We should add a three-jaw air gripper in the 40 mm bore size, with a through hole and a sprung pusher in the centre. Machine builders would fit it to small robot arms that load round parts into chucks and nests. The arm presses the pusher against the part, the jaws grip, and when they let go the pusher seats the part. Plan on 1,000 a year.

The jaws must move together, 4 mm each, and grip from outside or inside a bore. At 0.5 MPa and 30 mm out from the finger faces we need 97 N per jaw closing and 118 N opening. Payload is 1.4 kg at up to 60 cycles a minute, repeating within 0.02 mm. Supply air is 0.1 to 0.6 MPa; the cells are dry, indoors, -10 to 60 °C. The pusher needs 5 mm of travel and 8 to 20 N. Keep it under 850 g, 115 mm overall, and inside a 90 mm circle with the jaws open.

It has to fit what customers already have. Their arm plate has a 40 mm locating bore at least 20 mm deep, three M5 screws on a 52 mm circle and a 4 mm dowel; some bolt from the front instead, with three M4 screws on the same circle. Fingers fit a jaw 8 mm wide with two M4 threads 12 mm apart and a 3 mm cross key. The pusher pad has an M5 stud, and the air fittings are M5. They add standard 4 mm round cylinder switches themselves. With the pusher taken off, a 10 mm hole must be clear right through. We have saws, lathes, mills, grinders and honing in house, and regular suppliers for castings, forgings, extrusions, sheet metal, mouldings, springs, heat treatment and plating.

## Design

**What the jaws and the arm ask for**

- I estimate 134 N of opening grip at 0.5 MPa. At 0.6 MPa it rises to 134 × 6/5 = 161 N per jaw, 30 mm beyond the finger face. With all three jaws on the part, this is the tipping load I design for.
- With friction of 0.2 at the fingers, three jaws hold 3 × 97 × 0.2 = 58 N. The part weighs 13.7 N, so the factor is 4.2 before the pusher is counted.
- The 10 mm hole takes the centre line, so the whole gripping drive must fit round it.

**Moving three jaws as one**

1. **One piston drives one wedge cam.** A cylinder per jaw would need 118/0.5 = 236 mm², or at least 17.3 mm bore each before friction, plus a linkage to keep the jaws together. Three equal-armed bell cranks would pass 577/3 = 192 N each, which is enough before friction, but their pins bear on lines and their wear shows at the fingers. A cam with three slanted T-slots bears on flat faces and synchronises the jaws itself.

2. **The ramps stand at 40° to the centre line.** Closing area is π/4 × (40² − 20²) = 942 mm², so 471 N at 0.5 MPa. Without friction each jaw gets 471/3/tan 40° = 187 N. At 50° it would get 132 N, and 97 N would need 74% efficiency where I expect about 58%. At 30° the piston would need 7.3 mm of stroke instead of 5, for force nobody asked for. At 40°, 5 mm gives 4.195 mm at the jaw. Play in hook and slide takes 0.172, leaving 4.02 mm.

3. **Cam and jaws are hardened C45.** At 0.6 MPa the opening load on each ramp is 693/3/sin 40° = 359 N. With the jaws shut about 40 mm² is engaged, so the pressure is about 9 MPa. Closing puts 565/3/sin 40° = 293 N on about 15 mm² of the lips, or 20 MPa. The cam's slots are 10 mm wide in 16 mm lobes, which leaves 3 mm side walls. The slot floor pushes the jaw out; its lips pull it in.

**Keeping the centre clear**

4. **A fixed tube runs through the piston.** The alternative is a hollow 20 mm rod through both ends of the cylinder. That would cut the opening force from 577 to 471 N, and my estimated 134 N at the jaw would fall to about 109 N, below the 118 N target. A seal in the cam slides on the 11.4 mm tube instead. The tube's collar is pressed into the cap, and the end plate supports its front in an 11.45 mm hole.

**Holding a finger that pulls 30 mm out**

5. **Plain T-slides carry the jaws.** The tipping moment is 161 N × 48 mm = 7.7 N m. With the jaw open, about 14.7 mm of its wings still bears in the guide. On 7.3 mm of total wing width the edge pressure is 6 × 7,700/(7.3 × 14.7²) = about 29 MPa. 6061-T6 yields at about 276 MPa, so I leave out roller rails and the hardened tracks they need. How greased, ground steel wears the hard-anodised slots is to be tested.

6. **The guide's screws hide under the jaws.** The places between the jaws on the 52 mm circle belong to the customer's front-mounting screws. The three M4 guide screws therefore sit in the T-slot floors. The price is that the guide comes off last.

**Cylinder, stops and air**

7. **The piston is 6061 and screws onto the cam's stem.** The M16 × 1 joint leaves a hollow neck of 56 mm², so the closing pull of 565 N adds at most 10 MPa to its tightening stress. The opening push goes through the stem's shoulder. The stem runs in the guide on a land at least 4.3 mm long; the piston rim is the second support. The piston stops on the cap's boss behind and in a recess of the guide in front.

8. **The body is a 6063 extrusion, 62 mm across.** The die forms the two switch grooves, which would otherwise need undercut milling. A rubber magnet in the piston works the switches. Both M5 ports are on one side, 16.75 mm apart, and neither hose moves with the jaws. Apart from the customer's switches there is no wiring.

9. **A retaining ring holds the cap.** Air pushes on it with 0.6 × π/4 × (42² − 11.4²) = 770 N. Over the ring groove's 1.25 mm shoulder that is about 4.5 MPa, against a typical yield of 214 MPa for 6063-T6.

**The pusher and the arm plate**

10. **The pusher is a separate module behind the body.** Taking out its rod, spring and cap opens the 10 mm hole, while the housing stays for the arm plate. Its spring has 0.8 N/mm: 13.8 mm of preload gives 11 N, and 5 mm more gives 15 N. The holder's flange is the front stop and its hub the rear stop, so the spring never goes solid. The housing carries the 40 h9 boss, M5 threads and dowel hole.

**Making 1,000 a year**

- Body: extruded, sawn, bored, drilled, honed, hard anodised, bore polished.
- Guide and pusher housing: 6061, turned from both ends, milled, hard anodised.
- Piston and cap: 6061, turned with their grooves and seats in one chucking, hard anodised.
- Jaws: milled, hardened and ground on slide and hook; threads stay soft.
- Cam: turned and milled. The T-slots run out at their ends, so plain cutters reach them. Then hardened; stem and ramps ground. Cam and jaws are phosphated.
- Centre tube: stainless 304, turned, reamed, ground outside for the seals.
- End plate: 2 mm stainless 304, laser cut; the tube's hole is reamed.
- Push rod: stainless 303, turned, ground, hard chromed.
- Spring holder and pusher cap: stainless 303, turned from bar.
- Bought: nitrile seals and O-rings, magnet, retaining rings, screws and pins. The spring is coiled from stainless 304 wire.
- In the box, also bought: three pads for the customer's fingers, and two pilot-operated check valves with two tees for the hoses. None of these is in the model yet.

**Assembly and service**

1. Pin and screw the guide to the body.
2. Slide in the greased jaws and leave them 9 mm out from shut.
3. Lower the cam. Its lips catch the three T-heads and draw the jaws in.
4. Fit the end plate. Screw the piston on from the rear with a pin spanner; the webs of the jaws' T-heads keep the cam from turning.
5. Press the tube into the cap, insert both and fit the retaining ring.
6. Load rod, holder, spring and cap into the pusher housing; bolt it on.
7. Test for leaks, stroke and force.

The piston seal comes out from the rear without disturbing the jaws. For the rod seal, the end plate and the cam must come out too.

**Check against the brief**

- Jaw travel 4 mm: to be tested. Nominal sizes give 4.02 mm, a thin margin, so every gripper is measured. About 0.03 mm less piston stroke would miss it: the tolerances must be added up before release, and the guide's stop recess deepened if they take more.
- 97 N closing, 118 N opening: to be tested. I estimate 108 and 134 N with friction of 0.1.
- 1.4 kg: not met with bare fingers, and to be tested with pads, since it rests on the 97 N. With that grip the factor is 4.2 with the pusher free. A part that holds the rod in adds 15 N, and the factor falls to 2. That is the normal way of working and too little on a moving arm, so three polyurethane pads, 8 × 20 mm and 1 mm thick, are to come in the box, to be bonded to the fingers. They need a friction of at least 0.4, to be tested before release: 3 × 97 × 0.4/(13.7 + 15) = 4.1. Each pad takes 1 mm of its jaw's free travel unless the finger is cut back.
- 60 cycles a minute: to be tested for wear. At 50 mm/s two strokes take 0.2 s.
- Repeat within 0.02 mm: to be tested with the pads on, since their give may cost some of it. It relies on grip force taking up the play the same way each time.
- 0.1 to 0.6 MPa: to be tested at the low end, where the check valves in the hoses must open too. Closing force there is 94 N against an estimated 30 N to start the seals.
- -10 to 60 °C: to be tested cold.
- Pusher 5 mm, 8 to 20 N: met, 11 to 15 N.
- Under 850 g: met on paper. The design figure is 740 g; adding up the pieces gives about 760 g.
- 115 mm overall: met, 104 mm with the rod out.
- 90 mm circle: met, 79.8 mm with the jaws open, before the customer's air fittings.
- Arm plate: met for the boss, 40 h9 and 17 mm long in a bore at least 20 mm deep, and for the three M5 threads on 52 mm. The dowel stays open: its 4 mm hole is on the same circle, 30° from an M5 thread, but the brief doesn't place it, so the buyer must confirm the position before release.
- Fingers, pad and fittings: met. The jaw is 8 mm wide with two M4 threads 12 mm apart and a 3 mm cross slot; rod and ports have M5 threads.
- Front M4 screws: to be tested. They pass through the housing's M5 threads with little more than 0.1 mm to spare.
- Switches: they fit the grooves, sliding in from behind before the gripper is mounted; sensing is to be tested.
- Clear 10 mm hole: to be gauged after pressing. The tube is reamed 10.02 mm, and the press closes it by an estimated 0.014 mm at the collar.

Weak spots: without check valves, grip fades if air is lost, and the part can drop. Two pilot-operated ones for 4 mm hose, still to be added to the model, are therefore to come in the box, one for each hose since the jaws grip both ways, to be fitted close to the gripper. Pressure in the other hose opens each valve, through a tee on the control valve's side. Leaks still let the grip fade in time, so their holding time has to be tested. The air they trap must be vented before service, and each valve has a hand vent for that. The jaw slots are unsealed; a groove round each jaw takes an optional dust cover. The stem's land is short, and gripping on one jaw alone puts an estimated 13 MPa on it, still to be tested.

design.py (build123d, millimetres) builds the pieces and their assembly, and ends with product, the parts list, where each made piece names the folder of its shop programs. Its other words: bodies: what moves as one, the first standing still; joins: how the copies of a body hold; joints: a tree, each at 0 in the pose drawn; stops: copies that meet at the end of a range; loops: pins that close a linkage; springs: their two ends; order: each copy with the way it comes from, and how far; show: about six seconds of the product at work; stands: false if it is held, hung or bolted down; mounted: what a wall, door or bench holds; along: threaded on before the wire is fixed; part_of: the larger machine; yearly: how many are made in a year; spec: the ratings, loads, sizes and flows of such a product; drives: what moves each axis; tools: tool points with their payload.

FILE: design.py
"""Three-jaw through-hole air gripper, 40 mm bore, with spring centre pusher."""

import math
from collections import namedtuple

from build123d import *


# The gripper's own z is its centre line: 0 at the guide's face, positive toward the work. Jaw 1 slides along +x.
JAWS = (0, 120, 240)
BETWEEN_JAWS = (60, 180, 300)
ROLL = 69

# Fits and edges
RUN = 0.08  # play of a greased slide, before coating
PILOT_PLAY = 0.1  # play of a centring spigot, before anodising
EDGE, LEAD = 0.3, 0.5  # chamfers: a broken edge, a lead-in
SEAL_LEAD, SEAL_LEAD_ANGLE = 0.8, 30  # the cone over which a seal slides in
SEAL_FLARE = 2 * SEAL_LEAD * math.tan(math.radians(SEAL_LEAD_ANGLE))  # by how much that cone changes a diameter
TUBE_LEAD, TUBE_LEAD_ANGLE = 1.2, 20  # the tube's nose, which starts inside the bores of its two seals
TUBE_FLARE = 2 * TUBE_LEAD * math.tan(math.radians(TUBE_LEAD_ANGLE))
DRILL_POINT = 140  # carbide drills

# Threads: diameter, pitch, tap drill
Thread = namedtuple("Thread", "d pitch drill")
M3, M4, M5, M16 = Thread(3, 0.5, 2.5), Thread(4, 0.7, 3.3), Thread(5, 0.8, 4.2), Thread(16, 1, 15)
DRILL_PAST = 3  # pitches drilled beyond a blind thread
M3_CLEAR, M4_CLEAR = 3.4, 4.5
M4_HEAD_ROOM, M4_HEAD_DEPTH = 7.5, 4.5

# Sliding seals, moulded low-friction profiles for air: height, gland depth and width
Profile = namedtuple("Profile", "height depth width")
PISTON_SEAL = Profile(2.55, 4.5, 3)
ROD_SEAL = Profile(2.4, 2.5, 2.8)
CAM_SEAL = Profile(2.2, 1.8, 2.6)
LIP_PRESS = 0.2  # how far a free lip or bead stands into the face that it seals

# Static O-rings: bore and cord, gland depth and width
Gland = namedtuple("Gland", "bore cord depth width")
PISTON_RING = Gland(19.5, 1.5, 1.15, 2)
GUIDE_RING = Gland(37, 1.5, 1.15, 2)
CAP_OUTER_RING = Gland(39, 1.5, 1.15, 2)
CAP_INNER_RING = Gland(11, 1.5, 1.25, 2)

# Retaining rings, DIN 472: bore, thickness, groove diameter and width, lug, back, plier hole, gap
Clip = namedtuple("Clip", "bore t groove slot lug back hole gap")
CAP_CLIP = Clip(42, 1.75, 44.5, 1.85, 5.9, 4.1, 2.5, 7.1)
PUSHER_CLIP = Clip(20, 1, 21, 1.1, 4.2, 2.3, 2, 5)

# Motion
BORE = 40
STROKE, WEDGE = 5, 40  # the piston's travel, and the ramps' angle to the centre line
WEDGE_TAN, WEDGE_COS = math.tan(math.radians(WEDGE)), math.cos(math.radians(WEDGE))
JAW_STROKE = STROKE * WEDGE_TAN  # the play of hook and slide takes 0.17 of this, which leaves the rated 4
PUSH_STROKE = 5

# Guide
GUIDE_D, FACE_D, RIM_L, BEVEL = 72, 64, 18, 2.5
BOLT_CIRCLE = 52
MOUNT_HEAD_D, MOUNT_HEAD_DEPTH = 8, 7  # front mounting, for ISO 4762 M4
GUIDE_L, SPIGOT_L, STOP_D = 22, 5, 28
POCKET_HUB_D, POCKET_D, POCKET_W, POCKET_DEPTH, POCKET_R = 24, 39, 16.8, 17, 3.5  # the cam's room, which clocks it on its way in
T_SLOT_W, T_SLOT_START = 16.4, 15
SLOT_RELIEF = 0.5  # the middle of a slot's floor is sunk, so that the jaw runs on its wings
ROD_SEAL_Z, GUIDE_RING_Z = -23.4, -24.3  # the rod seal lies at the rear, and leaves the stem one long land behind the wedge
PIN_D, PIN_SLIP, PIN_L, PIN_DEPTH, PIN_ANGLE = 3, 3.1, 8, 5, 90  # the spigot centres the guide, the pin only clocks it

# End plate
PLATE_D, PLATE_T, PLATE_GAP = 41, 2, 0.3
PLATE_SCREW_CIRCLE, PLATE_SINK_D, NOTCH_START, NOTCH_R = 31, 6, 13.5, 0.5
PLATE_SCREW_HEAD, PLATE_SCREW_TURNS = 5.5, (45, 45, 15)
PLATE_SCREW_L, PLATE_TAP = 8, 7.5

# Jaw; its finger face is 8 h9 wide, with a 3 H9 cross slot and two M4 holes
JAW_R, JAW_L, JAW_W, JAW_PROUD, JAW_CORNER = 25, 21, 8, 9, 0.8
FINGER_PITCH, FINGER_TAP, KEY_W, KEY_DEPTH = 12, 8, 3, 2
COVER_GROOVE_Z, COVER_GROOVE_W, COVER_GROOVE_DEPTH = 4.5, 1.5, 0.8
SOLE_Z, WING_W, WING_T, WING_BEVEL = -12, 16, 6, 0.7
WING_START_R, NECK_RELIEF_Z, NECK_RELIEF = 16, 6.1, 0.3  # the relief lets the wheel run out above the wings
JAW_H = JAW_PROUD - SOLE_Z
RAMP_R, HOOK_TIP_R, HOOK_H = 11.5, 6.5, 9.5  # the ramp meets the sole at RAMP_R
HEAD_T, HOOK_GROOVE_W, WEB_W, WEB_ROOT_R = 3, 3.5, 3, 0.5  # the T-head that the cam grips
TIP_LEAD = 0.6

# Body
BODY_D, BODY_L = 62, 34
BODY_Z = -GUIDE_L
SWITCH_ANGLES, SWITCH_NECK, SWITCH_MOUTH_R = (-20, 20), 3.2, 28.4
SWITCH_D, SWITCH_R = 4.2, 26  # groove for 4 mm round solid-state switches
SEAT_DEPTH, CLIP_DEPTH = 11, 6  # from the rear face to the cap's shoulder and to its back
GALLERY_L = 1.4  # the bore is wider at the rear port, so that the piston seal passes the drilling untouched
BODY_TAP = 10
PORT_ANGLE, PORT_FACE_D, PORT_FACE_R, PORT_TAP, ORIFICE = 270, 9, 30.5, 5, 1.5  # M5 x 0.8 air ports
DOWEL_D, DOWEL_SLIP, DOWEL_L, DOWEL_DEPTH, DOWEL_ANGLE = 4, 4.05, 8, 5, 150  # the pin in the locating hole clocks the pusher housing

# Cap and centre tube; the through hole is 10 H10
CAP_T = SEAT_DEPTH - CLIP_DEPTH
CAP_Z = BODY_Z - BODY_L + CLIP_DEPTH
CAP_BOSS_D, CAP_BOSS_H, CAP_BORE, CAP_INNER_RING_Z = 22, 1, 11.5, 3.8
TUBE_D, TUBE_BORE, TUBE_PROUD = 11.4, 10, 9
TUBE_REAM = TUBE_BORE + 0.02  # the bore is still H10 where the press fit closes it
CAP_HUB_H, COLLAR_D, COLLAR_L, COLLAR_PRESS = 2, 13.5, 3.5, 0.03  # the tube's collar is pressed into the cap's rear hub
TUBE_PLAY = 0.05  # in the end plate, which is the tube's front bearing
TUBE_BREAK = 0.05  # the front edge of its bore is only deburred, which leaves the nose a land
TUBE_Z = CAP_Z - CAP_HUB_H
TUBE_L = TUBE_PROUD - TUBE_Z

# Piston
PISTON_D, PISTON_T, HUB_D, HUB_H, STEM_SEAT = 39.9, 10.5, 27, 2.5, 4.5
PISTON_SEAL_Z, MAGNET_Z, MAGNET_W, MAGNET_BORE, MAGNET_D = 3, 7.2, 3, 35, 39.4
SPANNER_D, SPANNER_DEPTH, SPANNER_CIRCLE = 3, 4, 24
PISTON_L = PISTON_T + HUB_H
PISTON_Z = CAP_Z + CAP_T + CAP_BOSS_H
PISTON_RING_Z = PISTON_L - STEM_SEAT / 2
STOP_Z = PISTON_Z + PISTON_L + STROKE
CLOSE_PORT_Z = (BODY_Z - SPIGOT_L + PISTON_Z + PISTON_T + STROKE) / 2
OPEN_PORT_Z = PISTON_Z - CAP_BOSS_H / 2

# Cam
CAM_D, CAM_HUB_D, CAM_HEAD, LOBE_W, LOBE_R = 36, 22, 9, 16, 4.5
CAM_LEAD, CAM_LEAD_ANGLE = 2.5, 30  # the head's rear bevel opens the slots' mouths to the jaws
CAM_REAR_D = CAM_D - 2 * CAM_LEAD / math.tan(math.radians(CAM_LEAD_ANGLE))
STEM_D, STEM_END, STEM_THREAD_L, CAM_BORE, CAM_SEAL_Z = 20, 28, 8, 11.8, -25  # its bore stands clear of the tube
# The stem is hollow: its six turns of M16 x 1 in the piston bear more than its own neck
RELIEF_W, THREAD_RELIEF_D = 2, 14.5
STEM_RELIEF_D, STEM_RELIEF_W, STEM_RELIEF_R = 18.8, 1.2, 0.5
HOOK_PLAY, HOOK_SIDE_PLAY, HOOK_SLOT_W, LIP_T = RUN, 0.4, 10, 3.1
LIP_GAP = WEB_W + HOOK_SIDE_PLAY
CAM_L = STEM_END + STEM_THREAD_L
CAM_Z = PISTON_Z + PISTON_L - STEM_SEAT + STEM_END

# Pusher; its rear face has a 40 h9 spigot, three M5 holes and the 4 H9 locating hole
FLANGE_D, FLANGE_T, FLANGE_NOTCH_W, FLANGE_MOUTH_R = 61.5, 10, 5, 28.6
HOUSING_Z = BODY_Z - BODY_L
HOUSING_L, BOSS_D, HOUSING_FLOOR, SPRING_ROOM_D, ROD_HOLE = 27, 39.95, 1.5, 18, 10.5  # anodising brings the boss to 40 h9
COLLAR_GAP = 0.4  # the pilot stands clear of the cap and the tube's collar, so that the flange alone seats
PILOT_L = TUBE_Z - HOUSING_Z - COLLAR_GAP
LOCATING_ANGLE = 270
ROD_D, ROD_PROUD, FLATS, FLATS_L, FLATS_ANGLE = 10, 21, 8, 4, 26
TIP_SINK_D = 6
TIP_TAP, TAIL_TAP = 10, 9
HOLDER_D, HOLDER_T, HOLDER_HUB_D, HOLDER_SEAT, HOLDER_WEB = 16, 3, 10.5, 1.5, 3
SPRING_D, SPRING_WIRE, SPRING_COILS, SPRING_FITTED, SPRING_FREE = 13, 1, 6.3, 17, 30.8  # 0.8 N/mm, 11 to 15 N
PUSHER_CAP_T, SPRING_SEAT_D, SPRING_SEAT, VENT_D = 4, 13.5, 2, 4
HOLDER_L = HOLDER_T + SPRING_FITTED - PUSH_STROKE
HOLDER_Z = HOUSING_Z - HOUSING_FLOOR
ROD_Z = HOLDER_Z - HOLDER_SEAT
ROD_L = ROD_PROUD - ROD_Z
SPRING_Z = HOLDER_Z - HOLDER_T - SPRING_FITTED
PUSHER_CAP_Z = SPRING_Z + SPRING_SEAT - PUSHER_CAP_T

# Socket screws: lengths
GUIDE_SCREW_L, HOUSING_SCREW_L, ROD_SCREW_L = 12, 12, 10

UP = (Align.CENTER, Align.CENTER, Align.MIN)
DOWN = (Align.CENTER, Align.CENTER, Align.MAX)
OUTWARD = (Align.MIN, Align.CENTER)


def polar(r, angle):
    return r * math.cos(math.radians(angle)), r * math.sin(math.radians(angle))


def on_circle(d, angles, z=0, flip=False):
    """Places on a bolt circle; flipped ones look toward -z."""
    return [Pos(*polar(d / 2, a), z) * Rot(180 * flip, 0, 0) for a in angles]


def rims(part, *circles):
    """The round edges about the centre line that have these (diameter, z)."""
    return [e for e in part.edges().filter_by(GeomType.CIRCLE) for d, z in circles if abs(2 * e.radius - d) < 1e-4 and (e.arc_center - Vector(0, 0, z)).length < 1e-4]


def turned(*points):
    """A solid of revolution through (diameter, z) points."""
    with BuildPart() as solid:
        with BuildSketch(Plane.XZ):
            Polygon(*[(d / 2, z) for d, z in points], align=None)
        revolve(axis=Axis.Z)
    return solid.part


def groove(inner, outer, z, width):
    """The room of a ring groove, centred on z."""
    return turned((inner, z - width / 2), (outer, z - width / 2), (outer, z + width / 2), (inner, z + width / 2))


def bore_gland(gland, shaft, z):
    return groove(shaft - 1, shaft + 2 * gland.depth, z, gland.width)


def shaft_gland(gland, bore, z):
    return groove(bore - 2 * gland.depth, bore + 1, z, gland.width)


def point_length(d):
    return d / 2 / math.tan(math.radians(DRILL_POINT / 2))


def drill_depth(thread, depth):
    return depth + DRILL_PAST * thread.pitch


def blind_hole(d, depth):
    """A chamfered hole down from z = 0 that ends in the drill's point."""
    return turned((0, 0), (d + 2 * EDGE, 0), (d, -EDGE), (d, -depth), (0, -depth - point_length(d)))


def through_hole(d, depth, top=EDGE, bottom=EDGE):
    """A hole down from z = 0, with chamfered mouths."""
    upper = [(d + 2 * top, 0), (d, -top)] if top else [(d, 0)]
    lower = [(d, bottom - depth), (d + 2 * bottom, -depth)] if bottom else [(d, -depth)]
    return turned((0, 0), *upper, *lower, (0, -depth))


def tapped_hole(thread, depth, sink=None):
    """A countersunk blind thread down from z = 0."""
    sink, drilled = sink or thread.d + 2 * EDGE, drill_depth(thread, depth)
    return turned((0, 0), (sink, 0), (thread.d, (thread.d - sink) / 2), (thread.d, -depth), (thread.drill, -depth), (thread.drill, -drilled), (0, -drilled - point_length(thread.drill)))


def ramp_r(offset, z):
    """With the jaws shut: the radius, at height z, of a face that lies this far outside the jaws' ramp."""
    return RAMP_R + offset / WEDGE_COS - (z - SOLE_Z) * WEDGE_TAN


def ramp_plane(r, z, turn=0):
    """A plane square to a jaw's ramp, for a piece whose origin lies at (r, z); its x points out of the ramp, into the T-head."""
    return Plane(Rot(0, 0, turn) * Pos(RAMP_R - r, 0, SOLE_Z - z) * Rot(0, -WEDGE, 0))


def cam_pocket():
    with BuildSketch() as pocket:
        with PolarLocations(0, len(JAWS)):
            Rectangle(POCKET_D, POCKET_W, align=OUTWARD)
        Circle(POCKET_D / 2, mode=Mode.INTERSECT)
        Circle(POCKET_HUB_D / 2)
        fillet([v for v in pocket.vertices() if abs(v.Y) > 1e-6], POCKET_R)
    return pocket.sketch


def make_guide():
    spigot, end = BORE - PILOT_PLAY, -GUIDE_L - SPIGOT_L
    with BuildPart() as guide:
        with BuildSketch(Plane.XZ):
            Polygon(*[(d / 2, z) for d, z in ((0, 0), (FACE_D, 0), (GUIDE_D, -BEVEL), (GUIDE_D, -RIM_L), (BODY_D, -RIM_L), (BODY_D, -GUIDE_L), (spigot, -GUIDE_L), (spigot, end), (0, end))], align=None)
        revolve(axis=Axis.Z)
        Hole(STEM_D / 2)
        Cylinder(PLATE_D / 2 + PLATE_GAP, PLATE_T, align=DOWN, mode=Mode.SUBTRACT)
        with Locations((0, 0, STOP_Z)):
            Cylinder(STOP_D / 2, SPIGOT_L, align=DOWN, mode=Mode.SUBTRACT)
        extrude(cam_pocket(), amount=-POCKET_DEPTH, mode=Mode.SUBTRACT)
        chamfer(guide.faces().filter_by(Plane.XY).filter_by_position(Axis.Z, -PLATE_T, -PLATE_T)[0].inner_wires()[0].edges(), LEAD)
        chamfer(rims(guide, (GUIDE_D, -RIM_L), (BODY_D, -GUIDE_L), (spigot, end), (STEM_D, -POCKET_DEPTH)), LEAD)
        chamfer(rims(guide, (STOP_D, end), (STEM_D, STOP_Z)), EDGE)
        add(bore_gland(ROD_SEAL, STEM_D, ROD_SEAL_Z), mode=Mode.SUBTRACT)
        add(shaft_gland(GUIDE_RING, BORE, GUIDE_RING_Z), mode=Mode.SUBTRACT)
        # T-slots
        with BuildSketch():
            with PolarLocations(0, len(JAWS)):
                Rectangle(GUIDE_D, JAW_W + RUN, align=OUTWARD)
        extrude(amount=SOLE_Z - RUN / 2 - SLOT_RELIEF, mode=Mode.SUBTRACT)
        with BuildSketch(Plane.XY.offset(SOLE_Z - RUN / 2)):
            with PolarLocations(T_SLOT_START, len(JAWS)):
                Rectangle(GUIDE_D, T_SLOT_W, align=OUTWARD)
                Circle(T_SLOT_W / 2)
        extrude(amount=WING_T + RUN, mode=Mode.SUBTRACT)
        # The lips' lower edges are broken, to clear the roots of the jaws' wings
        with BuildSketch(*[Plane.YZ.rotated((0, 0, a)) for a in JAWS]):
            with Locations((0, SOLE_Z + WING_T + RUN / 2)):
                Trapezoid(JAW_W + RUN + 2 * EDGE, EDGE, 45, align=(Align.CENTER, Align.MIN))
        extrude(amount=GUIDE_D, mode=Mode.SUBTRACT)
        # The guide screws lie in the slots' floors, under the jaws
        with Locations(*on_circle(BOLT_CIRCLE, JAWS, SOLE_Z)):
            Cylinder(M4_HEAD_ROOM / 2, M4_HEAD_DEPTH, align=DOWN, mode=Mode.SUBTRACT)
            Cylinder(M4_CLEAR / 2, GUIDE_L, align=DOWN, mode=Mode.SUBTRACT)
        with Locations(*on_circle(BOLT_CIRCLE, BETWEEN_JAWS)):
            add(through_hole(MOUNT_HEAD_D, MOUNT_HEAD_DEPTH, top=EDGE / 2, bottom=0), mode=Mode.SUBTRACT)
            Hole(M4_CLEAR / 2)
        with Locations(*on_circle(PLATE_SCREW_CIRCLE, BETWEEN_JAWS, -PLATE_T)):
            add(tapped_hole(M3, PLATE_TAP), mode=Mode.SUBTRACT)
        with Locations(*on_circle(BOLT_CIRCLE, [PIN_ANGLE], -GUIDE_L, flip=True)):
            add(blind_hole(PIN_SLIP, PIN_DEPTH), mode=Mode.SUBTRACT)
    return guide.part


def switch_groove(neck, mouth_r, round_d):
    """A groove that opens toward +x: round bottom, neck, and a V mouth."""
    flare = BODY_D / 2 + 2 - mouth_r
    with BuildSketch() as section:
        with Locations((SWITCH_R, 0)):
            Circle(round_d / 2)
        Polygon((SWITCH_R, -neck / 2), (mouth_r, -neck / 2), (mouth_r + flare, -neck / 2 - flare), (mouth_r + flare, neck / 2 + flare), (mouth_r, neck / 2), (SWITCH_R, neck / 2), align=None)
    return section.sketch


def body_section():
    """The outline of the extrusion."""
    with BuildSketch() as section:
        Circle(BODY_D / 2)
        with Locations(*[Rot(0, 0, a) for a in SWITCH_ANGLES]):
            add(switch_groove(SWITCH_NECK, SWITCH_MOUTH_R, SWITCH_D), mode=Mode.SUBTRACT)
    return section.sketch


def port_place(z):
    """A port's spot face in the body's coordinates, looking outward."""
    return Rot(0, 0, PORT_ANGLE) * Pos(PORT_FACE_R, 0, z - BODY_Z) * Rot(0, 90, 0)


def body_bore():
    """From the rear face: the cap's seat, its shoulder, the gallery of the rear port, and the cylinder's mouth."""
    seat, shoulder = CAP_CLIP.bore, SEAT_DEPTH - BODY_L
    return [(seat + SEAL_FLARE, -BODY_L), (seat, SEAL_LEAD - BODY_L), (seat, shoulder), (BORE + SEAL_FLARE, shoulder), (BORE + SEAL_FLARE, shoulder + GALLERY_L), (BORE, shoulder + GALLERY_L + SEAL_LEAD)]


def make_body():
    seat, clip = CAP_CLIP.bore, CLIP_DEPTH - BODY_L
    with BuildPart() as body:
        Cylinder(BODY_D / 2, BODY_L, align=DOWN)
        chamfer(rims(body, (BODY_D, 0), (BODY_D, -BODY_L)), LEAD)
        extrude(body_section(), amount=-BODY_L, mode=Mode.INTERSECT)
        # Cylinder and cap seat, each with a lead-in for its seals
        add(turned((0, -BODY_L), *body_bore(), (BORE, -SEAL_LEAD), (BORE + SEAL_FLARE, 0), (0, 0)), mode=Mode.SUBTRACT)
        # The circlip's groove; its unloaded edge is coned for the cap's O-ring
        add(groove(BORE, CAP_CLIP.groove, clip - CAP_CLIP.slot / 2, CAP_CLIP.slot), mode=Mode.SUBTRACT)
        add(turned((0, clip), (seat + SEAL_FLARE, clip), (seat, clip + SEAL_LEAD), (0, clip + SEAL_LEAD)), mode=Mode.SUBTRACT)
        with Locations(*on_circle(BOLT_CIRCLE, BETWEEN_JAWS)):
            add(through_hole(M4_CLEAR, BODY_L), mode=Mode.SUBTRACT)
        with Locations(*on_circle(BOLT_CIRCLE, JAWS), *on_circle(BOLT_CIRCLE, JAWS, -BODY_L, flip=True)):
            add(tapped_hole(M4, BODY_TAP), mode=Mode.SUBTRACT)
        with Locations(*on_circle(BOLT_CIRCLE, [PIN_ANGLE])):
            add(blind_hole(PIN_D, PIN_DEPTH), mode=Mode.SUBTRACT)
        with Locations(*on_circle(BOLT_CIRCLE, [DOWEL_ANGLE], -BODY_L, flip=True)):
            add(blind_hole(DOWEL_D, DOWEL_DEPTH), mode=Mode.SUBTRACT)
        # Air ports, each drilled through to one side of the piston
        with Locations(port_place(CLOSE_PORT_Z), port_place(OPEN_PORT_Z)):
            Cylinder(PORT_FACE_D / 2, PORT_TAP, align=UP, mode=Mode.SUBTRACT)
            add(tapped_hole(M5, PORT_TAP), mode=Mode.SUBTRACT)
            Cylinder(ORIFICE / 2, PORT_FACE_R - BORE / 2 + 1, align=DOWN, mode=Mode.SUBTRACT)
    return body.part


def wing_outline():
    start, end = WING_START_R - JAW_R, JAW_L / 2
    half = [(start, WING_W / 2), (end - WING_BEVEL, WING_W / 2), (end, JAW_W / 2)]
    return [(x, -y) for x, y in half] + half[::-1]


def hook_grooves():
    """The room on both sides of the T-head: the head's edges are chamfered, and the web's roots are round for the quench."""
    side, back = JAW_W / 2, HEAD_T + HOOK_GROOVE_W
    with BuildSketch() as grooves:
        Polygon((-LEAD, side - 2 * LEAD), (2 * LEAD, side + LEAD), (HEAD_T - 2 * LEAD, side + LEAD), (HEAD_T, side - LEAD), (HEAD_T, WEB_W / 2), (back, WEB_W / 2), (back, WING_W), (-LEAD, WING_W), align=None)
        fillet(grooves.vertices().group_by(Axis.Y)[0], WEB_ROOT_R)
        mirror(about=Plane.XZ)
    return grooves.sketch


def make_jaw():
    """Origin: on the sole, under the cross slot."""
    tip = HOOK_TIP_R - JAW_R
    with BuildPart() as jaw:
        with BuildSketch(Plane.XY.offset(WING_T)):
            RectangleRounded(JAW_L, JAW_W, JAW_CORNER)
        extrude(amount=JAW_H - WING_T)
        chamfer(jaw.edges().group_by(Axis.Z)[-1], EDGE)
        with BuildSketch():
            Polygon(*wing_outline(), align=None)
        extrude(amount=WING_T)
        # Hook: a ramp, and a groove on each side that leaves a T-head
        with BuildSketch(Plane.XZ):
            Polygon((RAMP_R - JAW_R, 0), (0, 0), (0, HOOK_H), (tip, HOOK_H), (tip, (RAMP_R - HOOK_TIP_R) / WEDGE_TAN), align=None)
        extrude(amount=JAW_W / 2, both=True)
        # Lead-ins: the hook's tip between the guide's lips, and the wings under them
        chamfer(jaw.edges().filter_by(Axis.Z).group_by(Axis.X)[0], TIP_LEAD)
        chamfer(jaw.edges().filter_by(Axis.Y).filter_by(lambda e: abs(e.center().Z - WING_T) < 1e-6).group_by(Axis.X)[0], LEAD)
        with BuildSketch(ramp_plane(JAW_R, SOLE_Z)):
            add(hook_grooves())
        extrude(amount=JAW_H, both=True, mode=Mode.SUBTRACT)
        with Locations(*[(0, side * JAW_W / 2, NECK_RELIEF_Z) for side in (-1, 1)]):
            Box(JAW_L + 4, 2 * NECK_RELIEF, COVER_GROOVE_W, align=UP, mode=Mode.SUBTRACT)
        # Groove round the finger, for the lip of an optional dust cover
        with BuildSketch(Plane.XY.offset(COVER_GROOVE_Z - SOLE_Z)):
            Rectangle(JAW_L + 2, JAW_W + 2)
            RectangleRounded(JAW_L - 2 * COVER_GROOVE_DEPTH, JAW_W - 2 * COVER_GROOVE_DEPTH, JAW_CORNER, mode=Mode.SUBTRACT)
        extrude(amount=COVER_GROOVE_W, mode=Mode.SUBTRACT)
        with Locations((0, 0, JAW_H)):
            Box(KEY_W, WING_W, KEY_DEPTH, align=DOWN, mode=Mode.SUBTRACT)
            with GridLocations(FINGER_PITCH, 0, 2, 1):
                add(tapped_hole(M4, FINGER_TAP), mode=Mode.SUBTRACT)
    return jaw.part


def cam_lobes():
    """The cam's head seen along its axis, with the lobes running on past its rim."""
    with BuildSketch() as lobes:
        with PolarLocations(0, len(JAWS)):
            Rectangle(CAM_D / 2 + 1, LOBE_W, align=OUTWARD)
        Circle(CAM_HUB_D / 2)
        fillet([v for v in lobes.vertices() if math.hypot(v.X, v.Y) < CAM_D / 2], LOBE_R)
    return lobes.sketch


def hook_slot():
    """The section of a T-slot: full-round sides leave no notch under the lips, whose edges are chamfered for the jaw's web."""
    with BuildSketch() as slot:
        with Locations((HEAD_T / 2, 0)):
            SlotOverall(HOOK_SLOT_W, HEAD_T + HOOK_PLAY, rotation=90)
            Rectangle(HEAD_T + LIP_T, LIP_GAP, align=OUTWARD)
        chamfer([v for v in slot.vertices() if abs(abs(v.Y) - LIP_GAP / 2) < 1e-6 and v.X < HEAD_T + LIP_T], LEAD)
    return slot.sketch


CAM_TOP_D = 2 * ramp_r(HEAD_T + LIP_T, CAM_Z)
CAM_CONE = (CAM_D - CAM_TOP_D) / 2 / WEDGE_TAN


def make_cam():
    """Origin: the middle of its front face."""
    stem, land = STEM_D - RUN, -CAM_HEAD - STEM_RELIEF_W
    with BuildPart() as cam:
        with BuildSketch(Plane.XZ):
            Polygon(*[(d / 2, z) for d, z in ((0, 0), (CAM_TOP_D, 0), (CAM_D, -CAM_CONE), (CAM_D, CAM_LEAD - CAM_HEAD), (CAM_REAR_D, -CAM_HEAD), (0, -CAM_HEAD))], align=None)
        revolve(axis=Axis.Z)
        extrude(cam_lobes(), amount=-CAM_HEAD, mode=Mode.INTERSECT)
        # A slanted T-slot in each lobe: its floor opens the jaw, its lips close it
        with BuildSketch(*[ramp_plane(0, CAM_Z, a) for a in JAWS]):
            add(hook_slot())
        extrude(amount=CAM_HEAD, both=True, mode=Mode.SUBTRACT)
        # Stem: ground land, then the thread for the piston, each with its relief
        add(turned((0, -CAM_HEAD), (STEM_RELIEF_D, -CAM_HEAD), (STEM_RELIEF_D, land), (stem, land), (stem, SEAL_LEAD - STEM_END), (stem - SEAL_FLARE, -STEM_END),
                   (THREAD_RELIEF_D, -STEM_END), (THREAD_RELIEF_D, -STEM_END - RELIEF_W), (M16.d, -STEM_END - RELIEF_W), (M16.d, -CAM_L), (0, -CAM_L)))
        fillet(rims(cam, (STEM_RELIEF_D, -CAM_HEAD), (STEM_RELIEF_D, land)), STEM_RELIEF_R)
        chamfer(rims(cam, (M16.d, -CAM_L)), 0.7 * M16.pitch)
        add(through_hole(CAM_BORE, CAM_L, bottom=LEAD), mode=Mode.SUBTRACT)
        add(bore_gland(CAM_SEAL, TUBE_D, CAM_SEAL_Z), mode=Mode.SUBTRACT)
    return cam.part


def make_piston():
    """Origin: the middle of its rear face."""
    with BuildPart() as piston:
        Cylinder(PISTON_D / 2, PISTON_T, align=UP)
        Cylinder(HUB_D / 2, PISTON_L, align=UP)
        with Locations((0, 0, PISTON_L)):
            CounterBoreHole(M16.d / 2, STEM_D / 2, STEM_SEAT)
        chamfer(rims(piston, (PISTON_D, 0), (PISTON_D, PISTON_T), (HUB_D, PISTON_L), (STEM_D, PISTON_L), (M16.d, 0), (M16.d, PISTON_L - STEM_SEAT)), EDGE)
        add(shaft_gland(PISTON_SEAL, BORE, PISTON_SEAL_Z), mode=Mode.SUBTRACT)
        add(groove(MAGNET_BORE, BORE, MAGNET_Z, MAGNET_W), mode=Mode.SUBTRACT)
        add(bore_gland(PISTON_RING, STEM_D - RUN, PISTON_RING_Z), mode=Mode.SUBTRACT)
        with Locations(*on_circle(SPANNER_CIRCLE, (0, 180), flip=True)):
            add(blind_hole(SPANNER_D, SPANNER_DEPTH), mode=Mode.SUBTRACT)
    return piston.part


def make_cap():
    """Origin: the middle of the face that bears on the circlip."""
    rim, top = CAP_CLIP.bore - PILOT_PLAY, CAP_T + CAP_BOSS_H
    with BuildPart() as cap:
        Cylinder(rim / 2, CAP_T, align=UP)
        Cylinder(CAP_BOSS_D / 2, top, align=UP)
        Cylinder(CAP_BOSS_D / 2, CAP_HUB_H, align=DOWN)
        with Locations(Pos(0, 0, -CAP_HUB_H) * Rot(180, 0, 0)):
            CounterBoreHole(CAP_BORE / 2, COLLAR_D / 2, COLLAR_L)
        chamfer(rims(cap, (rim, 0), (rim, CAP_T), (COLLAR_D, -CAP_HUB_H), (CAP_BORE, COLLAR_L - CAP_HUB_H), (CAP_BOSS_D, top), (CAP_BOSS_D, -CAP_HUB_H)), EDGE)
        add(shaft_gland(CAP_OUTER_RING, CAP_CLIP.bore, CAP_T / 2), mode=Mode.SUBTRACT)
        add(bore_gland(CAP_INNER_RING, TUBE_D, CAP_INNER_RING_Z), mode=Mode.SUBTRACT)
    return cap.part


def make_centre_tube():
    """Origin: the middle of its rear end."""
    collar = COLLAR_D + COLLAR_PRESS
    with BuildPart() as tube:
        add(turned((0, 0), (TUBE_D, 0), (TUBE_D, TUBE_L - TUBE_LEAD), (TUBE_D - TUBE_FLARE, TUBE_L), (0, TUBE_L)))
        Cylinder(collar / 2, COLLAR_L, align=UP)
        Hole(TUBE_REAM / 2)
        chamfer(rims(tube, (collar, COLLAR_L)), EDGE)
        chamfer(rims(tube, (TUBE_REAM, 0)), LEAD)
        chamfer(rims(tube, (TUBE_REAM, TUBE_L)), TUBE_BREAK)
    return tube.part


def plate_outline():
    with BuildSketch() as outline:
        Circle(PLATE_D / 2)
        with PolarLocations(NOTCH_START, len(JAWS)):
            RectangleRounded(PLATE_D, JAW_W + 2 * PLATE_GAP, NOTCH_R, align=OUTWARD, mode=Mode.SUBTRACT)
    return outline.sketch


def make_end_plate():
    with BuildPart() as plate:
        extrude(plate_outline(), amount=PLATE_T)
        Hole((TUBE_D + TUBE_PLAY) / 2)
        with Locations(*on_circle(PLATE_SCREW_CIRCLE, BETWEEN_JAWS, PLATE_T)):
            CounterSinkHole(M3_CLEAR / 2, PLATE_SINK_D / 2, counter_sink_angle=90)
    return plate.part


def flange_notch():
    return switch_groove(FLANGE_NOTCH_W, FLANGE_MOUTH_R, FLANGE_NOTCH_W)


HOUSING_SEAT_Z = PUSHER_CAP_Z + PUSHER_CAP_T - HOUSING_Z
HOUSING_CLIP_Z = PUSHER_CAP_Z - HOUSING_Z - PUSHER_CLIP.slot / 2


def make_pusher_housing():
    """Origin: the middle of the flange's front face."""
    pilot, seat = CAP_CLIP.bore - PILOT_PLAY, PUSHER_CLIP.bore
    with BuildPart() as housing:
        Cylinder(FLANGE_D / 2, FLANGE_T, align=DOWN)
        Cylinder(BOSS_D / 2, HOUSING_L, align=DOWN)
        Cylinder(pilot / 2, PILOT_L, align=UP)
        add(turned((0, PILOT_L), (ROD_HOLE, PILOT_L), (ROD_HOLE, -HOUSING_FLOOR), (SPRING_ROOM_D, -HOUSING_FLOOR), (SPRING_ROOM_D, HOUSING_SEAT_Z), (seat, HOUSING_SEAT_Z), (seat, -HOUSING_L), (0, -HOUSING_L)), mode=Mode.SUBTRACT)
        chamfer(rims(housing, (FLANGE_D, 0), (FLANGE_D, -FLANGE_T), (ROD_HOLE, PILOT_L), (ROD_HOLE, -HOUSING_FLOOR)), EDGE)
        chamfer(rims(housing, (pilot, PILOT_L), (BOSS_D, -HOUSING_L), (seat, -HOUSING_L)), LEAD)
        add(groove(SPRING_ROOM_D, PUSHER_CLIP.groove, HOUSING_CLIP_Z, PUSHER_CLIP.slot), mode=Mode.SUBTRACT)
        # Notches through which the switches slide into the body's grooves
        with BuildSketch():
            with Locations(*[Rot(0, 0, a) for a in SWITCH_ANGLES]):
                add(flange_notch())
        extrude(amount=-FLANGE_T, mode=Mode.SUBTRACT)
        # Holes for the housing screws, the M5 mounting threads, the arm's locating hole and the body's pin
        with Locations(*on_circle(BOLT_CIRCLE, JAWS, -FLANGE_T, flip=True)):
            CounterBoreHole(M4_CLEAR / 2, M4_HEAD_ROOM / 2, M4_HEAD_DEPTH)
        with Locations(*on_circle(BOLT_CIRCLE, BETWEEN_JAWS)):
            add(through_hole(M5.d, FLANGE_T, top=0), mode=Mode.SUBTRACT)
        with Locations(*on_circle(BOLT_CIRCLE, [LOCATING_ANGLE])):
            add(through_hole(DOWEL_D, FLANGE_T, top=0), mode=Mode.SUBTRACT)
        with Locations(*on_circle(BOLT_CIRCLE, [DOWEL_ANGLE])):
            add(blind_hole(DOWEL_SLIP, DOWEL_DEPTH), mode=Mode.SUBTRACT)
    return housing.part


def make_push_rod():
    """Origin: the middle of its tail."""
    d = ROD_D - RUN
    with BuildPart() as rod:
        Cylinder(d / 2, ROD_L, align=UP)
        chamfer(rims(rod, (d, 0), (d, ROD_L)), EDGE)
        with Locations((0, 0, ROD_L)):
            add(tapped_hole(M5, TIP_TAP, TIP_SINK_D), mode=Mode.SUBTRACT)
        # Spanner flats, which run out at 45 degrees
        with BuildSketch(Plane.XZ):
            Polygon((FLATS / 2, ROD_L), (FLATS / 2, ROD_L - FLATS_L), (FLATS, ROD_L - FLATS_L - FLATS / 2), (FLATS, ROD_L), align=None)
            mirror(about=Plane.YZ)
        extrude(amount=ROD_D, both=True, mode=Mode.SUBTRACT)
        with Locations(Rot(180, 0, 0)):
            add(tapped_hole(M4, TAIL_TAP), mode=Mode.SUBTRACT)
    return rod.part


def make_spring_holder():
    """Origin: the middle of its front face."""
    with BuildPart() as holder:
        Cylinder(HOLDER_D / 2, HOLDER_T, align=DOWN)
        Cylinder(HOLDER_HUB_D / 2, HOLDER_L, align=DOWN)
        CounterBoreHole(M4_CLEAR / 2, ROD_D / 2, HOLDER_SEAT)
        with Locations((0, 0, -HOLDER_SEAT - HOLDER_WEB)):
            Cylinder(M4_HEAD_ROOM / 2, HOLDER_L, align=DOWN, mode=Mode.SUBTRACT)
        chamfer(rims(holder, (HOLDER_D, 0), (HOLDER_D, -HOLDER_T), (ROD_D, 0), (HOLDER_HUB_D, -HOLDER_L), (M4_HEAD_ROOM, -HOLDER_L)), EDGE)
    return holder.part


def make_pusher_cap():
    """Origin: the middle of its rear face."""
    rim = PUSHER_CLIP.bore - PILOT_PLAY
    with BuildPart() as cap:
        Cylinder(rim / 2, PUSHER_CAP_T, align=UP)
        with Locations((0, 0, PUSHER_CAP_T)):
            CounterBoreHole(VENT_D / 2, SPRING_SEAT_D / 2, SPRING_SEAT)
        chamfer(rims(cap, (rim, 0), (rim, PUSHER_CAP_T), (SPRING_SEAT_D, PUSHER_CAP_T), (VENT_D, 0)), EDGE)
    return cap.part


def make_spring():
    with BuildPart() as spring:
        Cylinder(SPRING_D / 2, SPRING_FITTED, align=UP)
        Hole(SPRING_D / 2 - SPRING_WIRE)
    return spring.part


# Bought parts


def make_seal(gland):
    with BuildPart() as seal:
        Torus((gland.bore + gland.cord) / 2, gland.cord / 2)
    return seal.part


def make_lip_seal(profile, shaft):
    """A U-ring on a shaft, open toward the pressure at -z; its heel stands clear and its lips are drawn free."""
    inner, outer, end = shaft, shaft + 2 * profile.depth, profile.height / 2
    middle, press, lip = (inner + outer) / 2, 2 * LIP_PRESS, profile.depth / 3
    with BuildPart() as seal:
        add(turned((inner + press, end), (outer - press, end), (outer + press, EDGE - end), (outer - lip, -end), (middle + lip / 2, end / 4),
                   (middle - lip / 2, end / 4), (inner + lip, -end), (inner - press, EDGE - end)))
    return seal.part


def make_piston_seal(profile):
    """Double-acting: a foot in the gland and a narrow bead on the bore, with a thin waist between them that gives."""
    root, crest, half = BORE / 2 - profile.depth - LIP_PRESS, BORE / 2 + LIP_PRESS, profile.height / 2
    bead, waist = 0.9, 1.1
    with BuildPart() as seal:
        with BuildSketch(Plane.XZ):
            with Locations((root + half, 0)):
                Circle(half)
                Rectangle(crest - bead - root - half, waist, align=OUTWARD)
            with Locations((crest - bead, 0)):
                Circle(bead)
        revolve(axis=Axis.Z)
    return seal.part


def make_magnet():
    """A split ring of magnetic rubber."""
    with BuildPart() as magnet:
        with BuildSketch():
            Circle(MAGNET_D / 2)
            Circle(MAGNET_BORE / 2, mode=Mode.SUBTRACT)
            Rectangle(MAGNET_D, 1, align=OUTWARD, mode=Mode.SUBTRACT)
        extrude(amount=(MAGNET_W - 0.1) / 2, both=True)
    return magnet.part


def make_retaining_ring(clip):
    outer = clip.groove / 2
    reach, across = outer - clip.lug + clip.hole, clip.gap / 2 + clip.hole
    turn = math.asin(across / reach)
    with BuildPart() as ring:
        with BuildSketch() as flat:
            Circle(outer + clip.back)
            with Locations((0, -0.2 * clip.back)):
                Circle(outer - 0.8 * clip.back, mode=Mode.SUBTRACT)  # off centre: the ring thins toward its lugs
            with Locations(Rot(0, 0, math.degrees(turn))):
                with Locations((-clip.gap / 4, -outer)):
                    Rectangle(2 * clip.hole + clip.gap / 2, 2 * clip.lug)
            mirror(about=Plane.YZ)
            Circle(outer, mode=Mode.INTERSECT)
            Rectangle(clip.gap, 2 * outer, align=(Align.CENTER, Align.MAX), mode=Mode.SUBTRACT)
            fillet(flat.vertices(), 0.2 * clip.back)
            with Locations(*[(side * across, -reach * math.cos(turn)) for side in (-1, 1)]):
                Circle(clip.hole / 2, mode=Mode.SUBTRACT)  # for the pliers
        extrude(amount=clip.t)
    return ring.part


def make_socket_screw(length):
    """ISO 4762 M4."""
    head_d, head_h, key, key_depth = 7, 4, 3, 2.2
    with BuildPart() as screw:
        Cylinder(head_d / 2, head_h, align=UP)
        Cylinder(M4.d / 2, length, align=DOWN)
        chamfer(rims(screw, (head_d, head_h), (M4.d, -length)), 0.4)
        with BuildSketch(Plane.XY.offset(head_h)):
            RegularPolygon(key / 2, 6, major_radius=False)
        extrude(amount=-key_depth, mode=Mode.SUBTRACT)
    return screw.part


PLATE_SCREW_NECK = (PLATE_SINK_D - M3.d) / 2


def make_plate_screw():
    """ISO 7046 M3, cross recess; origin in the top of its head."""
    cross, blade, cross_depth = 3.2, 0.8, 1.7
    with BuildPart() as screw:
        add(turned((0, 0), (PLATE_SCREW_HEAD, 0), (PLATE_SCREW_HEAD, (PLATE_SCREW_HEAD - PLATE_SINK_D) / 2), (M3.d, -PLATE_SCREW_NECK), (M3.d, -PLATE_SCREW_L), (0, -PLATE_SCREW_L)))
        chamfer(rims(screw, (M3.d, -PLATE_SCREW_L)), EDGE)
        with BuildSketch(Plane.XZ, Plane.YZ):
            Polygon((-cross / 2, 0), (-blade / 2, -cross_depth), (blade / 2, -cross_depth), (cross / 2, 0), align=None)
        extrude(amount=blade / 2, both=True, mode=Mode.SUBTRACT)
        Cone(blade / 2, cross / 3.5, cross_depth - EDGE, align=DOWN, mode=Mode.SUBTRACT)
    return screw.part


def make_pin(d, length):
    """ISO 2338."""
    with BuildPart() as pin:
        Cylinder(d / 2, length, align=UP)
        chamfer(pin.edges().filter_by(GeomType.CIRCLE), d / 10)
    return pin.part


POSE = Pos(0, 0, GUIDE_D / 2) * Rot(90, 0, 0) * Rot(0, 0, ROLL)


def at(z, turn=0, r=0):
    """A place on the centre line, or beside it, in the product's frame."""
    return POSE * Rot(0, 0, turn) * Pos(r, 0, z)


def point(z, turn=0, r=0):
    return [round(v, 3) for v in at(z, turn, r).position]


def way(z, turn=0, r=0):
    return [round(v, 6) for v in at(z, turn, r).position - at(0).position]

if __name__ == "__main__":
    jaw, plate_screw, flip = make_jaw(), make_plate_screw(), Rot(180, 0, 0)
    guide_screw, housing_screw = make_socket_screw(GUIDE_SCREW_L), make_socket_screw(HOUSING_SCREW_L)
    assembly = Compound(children=[
        at(BODY_Z) * make_body(),  # Body-1
        at(0) * make_guide(),  # Guide-1
        at(BODY_Z - PIN_L / 2, PIN_ANGLE, BOLT_CIRCLE / 2) * make_pin(PIN_D, PIN_L),  # Parallel pin-1
        *[at(SOLE_Z - M4_HEAD_DEPTH, a, BOLT_CIRCLE / 2) * guide_screw for a in JAWS],  # Guide screw
        at(ROD_SEAL_Z) * make_lip_seal(ROD_SEAL, STEM_D),  # Rod seal-1
        at(GUIDE_RING_Z) * make_seal(GUIDE_RING),  # Guide O-ring-1
        *[at(SOLE_Z, a, JAW_R) * jaw for a in JAWS],  # Jaw
        at(CAM_Z) * make_cam(),  # Cam-1
        at(CAM_Z + CAM_SEAL_Z) * make_lip_seal(CAM_SEAL, TUBE_D),  # Cam seal-1
        at(-PLATE_T) * make_end_plate(),  # End plate-1
        *[at(0, a, PLATE_SCREW_CIRCLE / 2) * Rot(0, 0, t) * plate_screw for a, t in zip(BETWEEN_JAWS, PLATE_SCREW_TURNS)],  # Plate screw
        at(PISTON_Z) * make_piston(),  # Piston-1
        at(PISTON_Z + PISTON_SEAL_Z) * make_piston_seal(PISTON_SEAL),  # Piston seal-1
        at(PISTON_Z + PISTON_RING_Z) * make_seal(PISTON_RING),  # Piston O-ring-1
        at(PISTON_Z + MAGNET_Z, 180) * make_magnet(),  # Rubber magnet-1
        at(CAP_Z) * make_cap(),  # Cap-1
        at(CAP_Z + CAP_T / 2) * make_seal(CAP_OUTER_RING),  # Cap outer O-ring-1
        at(CAP_Z + CAP_INNER_RING_Z) * make_seal(CAP_INNER_RING),  # Cap inner O-ring-1
        at(TUBE_Z) * make_centre_tube(),  # Centre tube-1
        at(CAP_Z - CAP_CLIP.t) * make_retaining_ring(CAP_CLIP),  # Cap circlip-1
        at(HOUSING_Z - DOWEL_L / 2, DOWEL_ANGLE, BOLT_CIRCLE / 2) * make_pin(DOWEL_D, DOWEL_L),  # Housing pin-1
        at(HOUSING_Z) * make_pusher_housing(),  # Pusher housing-1
        *[at(HOUSING_Z - FLANGE_T + M4_HEAD_DEPTH, a, BOLT_CIRCLE / 2) * flip * housing_screw for a in JAWS],  # Housing screw
        at(ROD_Z, FLATS_ANGLE) * make_push_rod(),  # Push rod-1
        at(HOLDER_Z) * make_spring_holder(),  # Spring holder-1
        at(ROD_Z - HOLDER_WEB) * flip * make_socket_screw(ROD_SCREW_L),  # Rod screw-1
        at(SPRING_Z) * make_spring(),  # Spring-1
        at(PUSHER_CAP_Z) * make_pusher_cap(),  # Pusher cap-1
        at(PUSHER_CAP_Z - PUSHER_CLIP.t) * make_retaining_ring(PUSHER_CLIP),  # Pusher circlip-1
    ])

FRONT, REAR = way(1), way(-1)
RATED_BAR, MOST_BAR = 5, 6
CLOSING_AREA = math.pi / 4 * (BORE**2 - STEM_D**2)
GRIP_CLOSING, GRIP_OPENING, GRIP_REACH = 97, 118, 30
SPREAD = 9  # how far the jaws stand out, give or take 0.6, for the cam's lips to catch their T-heads
CATCH_LIFT = SPREAD / WEDGE_TAN  # how far the cam is then from its seat
ANODISED, STAINLESS, TREATED = "anodised aluminium", "stainless steel", "#55554d phosphated steel"


def made(folder, material, finish, **more):
    return {"folder": folder, "material": material, "finish": finish, **more}


def seal(gland):
    return {"bought": f"ORING {gland.bore}x{gland.cord}", "material": "rubber NBR", "finish": "black rubber"}


def sliding_seal(kind, outer, inner, profile, grams):
    return {"bought": f"pneumatic {kind} {inner:g} x {outer:g} x {profile.height}, NBR, 10 bar", "material": "rubber NBR", "finish": "black rubber", "grams": grams}


def socket_screw(length):
    return {"bought": f"ISO4762 M4x{length}", "finish": "nickel steel"}


def circlip(clip, grams):
    return {"bought": f"bore circlip DIN 472 {clip.bore} x {clip.t}, groove {clip.groove} x {clip.slot}", "material": "spring steel", "finish": "nickel steel", "grams": grams, "flexible": True}


def listed(thread, male, start, end):
    return [{"male": male, "d": thread.d, "pitch": thread.pitch, "from": [0, 0, start], "to": [0, 0, end]}]


def put(*copies, side=FRONT, travel=40, **more):
    return {"put": list(copies), "from": side, "travel": travel, **more}


def three(name):
    return [f"{name}-{n}" for n in (1, 2, 3)]


product = {
    "name": "Three-jaw through-hole air gripper, 40 mm bore, with spring centre pusher",
    "yearly": 1000,
    "pieces": {
        "Body": made("body", "aluminium 6063-T6", ANODISED),
        "Guide": made("guide", "aluminium 6061-T6", ANODISED),
        "Jaw": made("jaw", "steel C45", TREATED),
        "Cam": made("cam", "steel C45", TREATED, threads=listed(M16, True, -STEM_END - RELIEF_W, -CAM_L)),
        "Piston": made("piston", "aluminium 6061-T6", ANODISED, threads=listed(M16, False, 0, PISTON_L - STEM_SEAT)),
        "Cap": made("cap", "aluminium 6061-T6", ANODISED),
        "Centre tube": made("centre_tube", "stainless steel 304", STAINLESS),
        "End plate": made("end_plate", "stainless steel 304", "#8c8a83 stainless steel"),
        "Pusher housing": made("pusher_housing", "aluminium 6061-T6", ANODISED),
        "Push rod": made("push_rod", "stainless steel 303", "chrome"),
        "Spring holder": made("spring_holder", "stainless steel 303", STAINLESS),
        "Pusher cap": made("pusher_cap", "stainless steel 303", STAINLESS),
        "Spring": made("spring", "stainless steel 304", STAINLESS),
        "Piston seal": sliding_seal("double-acting piston seal", BORE, BORE - 2 * PISTON_SEAL.depth, PISTON_SEAL, 1.1),
        "Rod seal": sliding_seal("U-ring rod seal", STEM_D + 2 * ROD_SEAL.depth, STEM_D, ROD_SEAL, 0.4),
        "Cam seal": sliding_seal("U-ring rod seal", TUBE_D + 2 * CAM_SEAL.depth, TUBE_D, CAM_SEAL, 0.2),
        "Piston O-ring": seal(PISTON_RING),
        "Guide O-ring": seal(GUIDE_RING),
        "Cap outer O-ring": seal(CAP_OUTER_RING),
        "Cap inner O-ring": seal(CAP_INNER_RING),
        "Rubber magnet": {"bought": "split ring of magnetic rubber 39.4 x 35 x 2.9, magnetised along", "material": "rubber NBR", "finish": "dark brown rubber", "grams": 2.7},  # the rubber is filled with ferrite
        "Cap circlip": circlip(CAP_CLIP, 5.4),
        "Pusher circlip": circlip(PUSHER_CLIP, 0.9),
        "Guide screw": socket_screw(GUIDE_SCREW_L),
        "Housing screw": socket_screw(HOUSING_SCREW_L),
        "Rod screw": socket_screw(ROD_SCREW_L),
        "Plate screw": {"bought": f"countersunk screw with cross recess, ISO 7046 M3x{PLATE_SCREW_L}", "material": "steel", "finish": "zinc steel", "grams": 0.5, "threads": listed(M3, True, -PLATE_SCREW_NECK, -PLATE_SCREW_L)},
        "Parallel pin": {"bought": f"ISO2338 {PIN_D}x{PIN_L}", "finish": STAINLESS},
        "Housing pin": {"bought": f"ISO2338 {DOWEL_D}x{DOWEL_L}", "finish": STAINLESS},
    },
    "joins": [["Centre tube-1", "Cap-1", "press"]],
    "bodies": {
        "housing": ["Body-1", "Guide-1"],
        "piston": ["Piston-1", "Cam-1", "Piston seal-1", "Piston O-ring-1", "Rubber magnet-1", "Cam seal-1"],
        **{f"jaw {n}": [f"Jaw-{n}"] for n in (1, 2, 3)},
        "pusher": ["Push rod-1", "Spring holder-1", "Rod screw-1"],
    },
    "joints": [
        {"name": "piston", "type": "slide", "on": "housing", "moves": "piston", "at": point(ROD_SEAL_Z), "axis": FRONT, "range": [0, STROKE]},
        *[{"name": f"jaw {n}", "type": "slide", "on": "housing", "moves": f"jaw {n}", "at": point(SOLE_Z + WING_T / 2, a, JAW_R), "axis": way(0, a, 1), "range": [0, JAW_STROKE]} for n, a in enumerate(JAWS, 1)],
        {"name": "pusher", "type": "slide", "on": "housing", "moves": "pusher", "at": point(0), "axis": REAR, "range": [0, PUSH_STROKE]},
    ],
    "loops": [{"type": "slot", "between": ["piston", f"jaw {n}"], "at": point(SOLE_Z + WING_T / 2, a, ramp_r(HEAD_T / 2, SOLE_Z + WING_T / 2)), "axis": way(0, a + 90, 1), "along": way(-WEDGE_COS, a, WEDGE_COS * WEDGE_TAN)} for n, a in enumerate(JAWS, 1)],
    "stops": [
        {"joint": "piston", "at": 0, "between": ["Piston-1", "Cap-1"]},
        {"joint": "piston", "at": STROKE, "between": ["Piston-1", "Guide-1"]},
        {"joint": "pusher", "at": 0, "between": ["Spring holder-1", "Pusher housing-1"]},
        {"joint": "pusher", "at": PUSH_STROKE, "between": ["Spring holder-1", "Pusher cap-1"]},
    ],
    "springs": [{"copy": "Spring-1", "from": ["housing", point(SPRING_Z)], "to": ["pusher", point(SPRING_Z + SPRING_FITTED)]}],
    # Supply: air at 1 to 6 bar, from the arm's 5/2 valve to the two M5 ports; the rear one opens the jaws, the front one closes them.
    # There are no electrics: the piston's magnet works optional switches in the body's grooves.
    # Rated and peak are the weaker, closing stroke at 5 and 6 bar; opening gives 577 and 693 N. The seals take about 15 N of each.
    "drives": [{"joint": "piston", "by": ["Body-1", "Piston-1"], "rated": round(CLOSING_AREA * RATED_BAR / 10), "peak": round(CLOSING_AREA * MOST_BAR / 10), "speed": 50}],
    # The payload is the jaws' rating, with the pusher free: a part that holds the rod in adds the spring's 15 N to its weight.
    "tools": [{"on": "Jaw-1", "at": point(JAW_PROUD + GRIP_REACH), "payload_kg": 1.4}],
    "order": [
        {"put": ["Body-1"]},
        put("Parallel pin-1", travel=10),
        {"group": "guide", "steps": [{"put": ["Guide-1"]}, put("Rod seal-1", side=REAR, travel=10), put("Guide O-ring-1", side=REAR, travel=10)]},
        put("@guide"),
        put(*three("Guide screw")),  # through the slots, 1.4 N m, with thread locker
        *[put(f"Jaw-{n}", side=way(0, a, 1)) for n, a in enumerate(JAWS, 1)],  # face up, and left spread in their greased slots
        {"group": "cam", "steps": [{"put": ["Cam-1"]}, put("Cam seal-1", side=REAR, travel=15)]},
        # The cam is lowered, centred by its stem and clocked by the pocket, until its lips catch the three T-heads.
        # The same push then closes the last CATCH_LIFT between guide and cam, and the slots draw the jaws in.
        put("@cam", travel=60, aside={
            **{copy: way(-CATCH_LIFT) for copy in ("Body-1", "Parallel pin-1", "Guide-1", "Rod seal-1", "Guide O-ring-1", *three("Guide screw"))},
            **{f"Jaw-{n}": way(-CATCH_LIFT, a, SPREAD) for n, a in enumerate(JAWS, 1)},
        }),
        put("End plate-1", travel=15),
        put(*three("Plate screw"), travel=20),  # 0.6 N m, with thread locker
        {"group": "piston", "steps": [{"put": ["Piston-1"]}, put("Piston O-ring-1", travel=10), put("Rubber magnet-1", travel=10), put("Piston seal-1", side=REAR, travel=10)]},
        put("@piston", side=REAR),  # screwed onto the cam by a pin spanner, with thread locker
        {"group": "cap", "steps": [{"put": ["Cap-1"]}, put("Cap inner O-ring-1", travel=10), put("Cap outer O-ring-1", travel=10), put("Centre tube-1", side=REAR, travel=70)]},
        put("@cap", side=REAR, travel=70),
        put("Cap circlip-1", side=REAR, travel=10),
        put("Housing pin-1", side=REAR, travel=10),
        {"group": "rod", "steps": [{"put": ["Push rod-1"]}, put("Spring holder-1", side=REAR, travel=10), put("Rod screw-1", side=REAR, travel=30)]},  # with thread locker
        {"group": "pusher", "steps": [{"put": ["Pusher housing-1"]}, put("@rod", side=REAR, travel=110), put("Spring-1", side=REAR, travel=30), put("Pusher cap-1", side=REAR, travel=15), put("Pusher circlip-1", side=REAR, travel=10)]},
        put("@pusher", side=REAR, travel=85),
        put(*three("Housing screw"), side=REAR),  # with thread locker
    ],
    "show": [
        {"move": {"piston": STROKE}, "seconds": 0.8},
        {"move": {"pusher": PUSH_STROKE}, "seconds": 1},
        {"move": {"piston": 0}, "seconds": 0.8},
        {"move": {"piston": 0}, "seconds": 0.6},
        {"move": {"piston": STROKE}, "seconds": 0.8},
        {"move": {"pusher": 0}, "seconds": 0.6},
        {"move": {"piston": 0}, "seconds": 0.8},
    ],
    "stands": False,
    "mounted": ["Pusher housing-1"],
    "part_of": "robot arm",
    "spec": {
        "grams": 740,
        "size": [GUIDE_D, ROD_PROUD - HOUSING_Z + HOUSING_L, GUIDE_D],
        "mates": [["Body-1", "M5"], ["Jaw-1", "M4"], ["Push rod-1", "M5"], ["Pusher housing-1", f"PCD {BOLT_CIRCLE}"]],
        "work": [{"drive": "piston", "by": "fluid", "out": "jaw 1", "travel": 4, "newtons": len(JAWS) * GRIP_CLOSING, "rated": round(CLOSING_AREA * RATED_BAR / 10)}],
        "loads": [{"in": "Body-1", "bar": MOST_BAR}, *[{"on": f"Jaw-{n}", "newtons": round(GRIP_OPENING * MOST_BAR / RATED_BAR), "way": way(0, a, -1), "at": point(JAW_PROUD + GRIP_REACH, a, JAW_R)} for n, a in enumerate(JAWS, 1)]],
        # Each port feeds a chamber of its own; the piston seal parts the two
        "flows": [{"of": "air", "bar": MOST_BAR, "in": point(z, PORT_ANGLE, PORT_FACE_R - 2), "out": point(z, PORT_ANGLE + 180, BORE / 2 - 3), "bore": 1} for z in (OPEN_PORT_Z, CLOSE_PORT_Z)],
    },
}
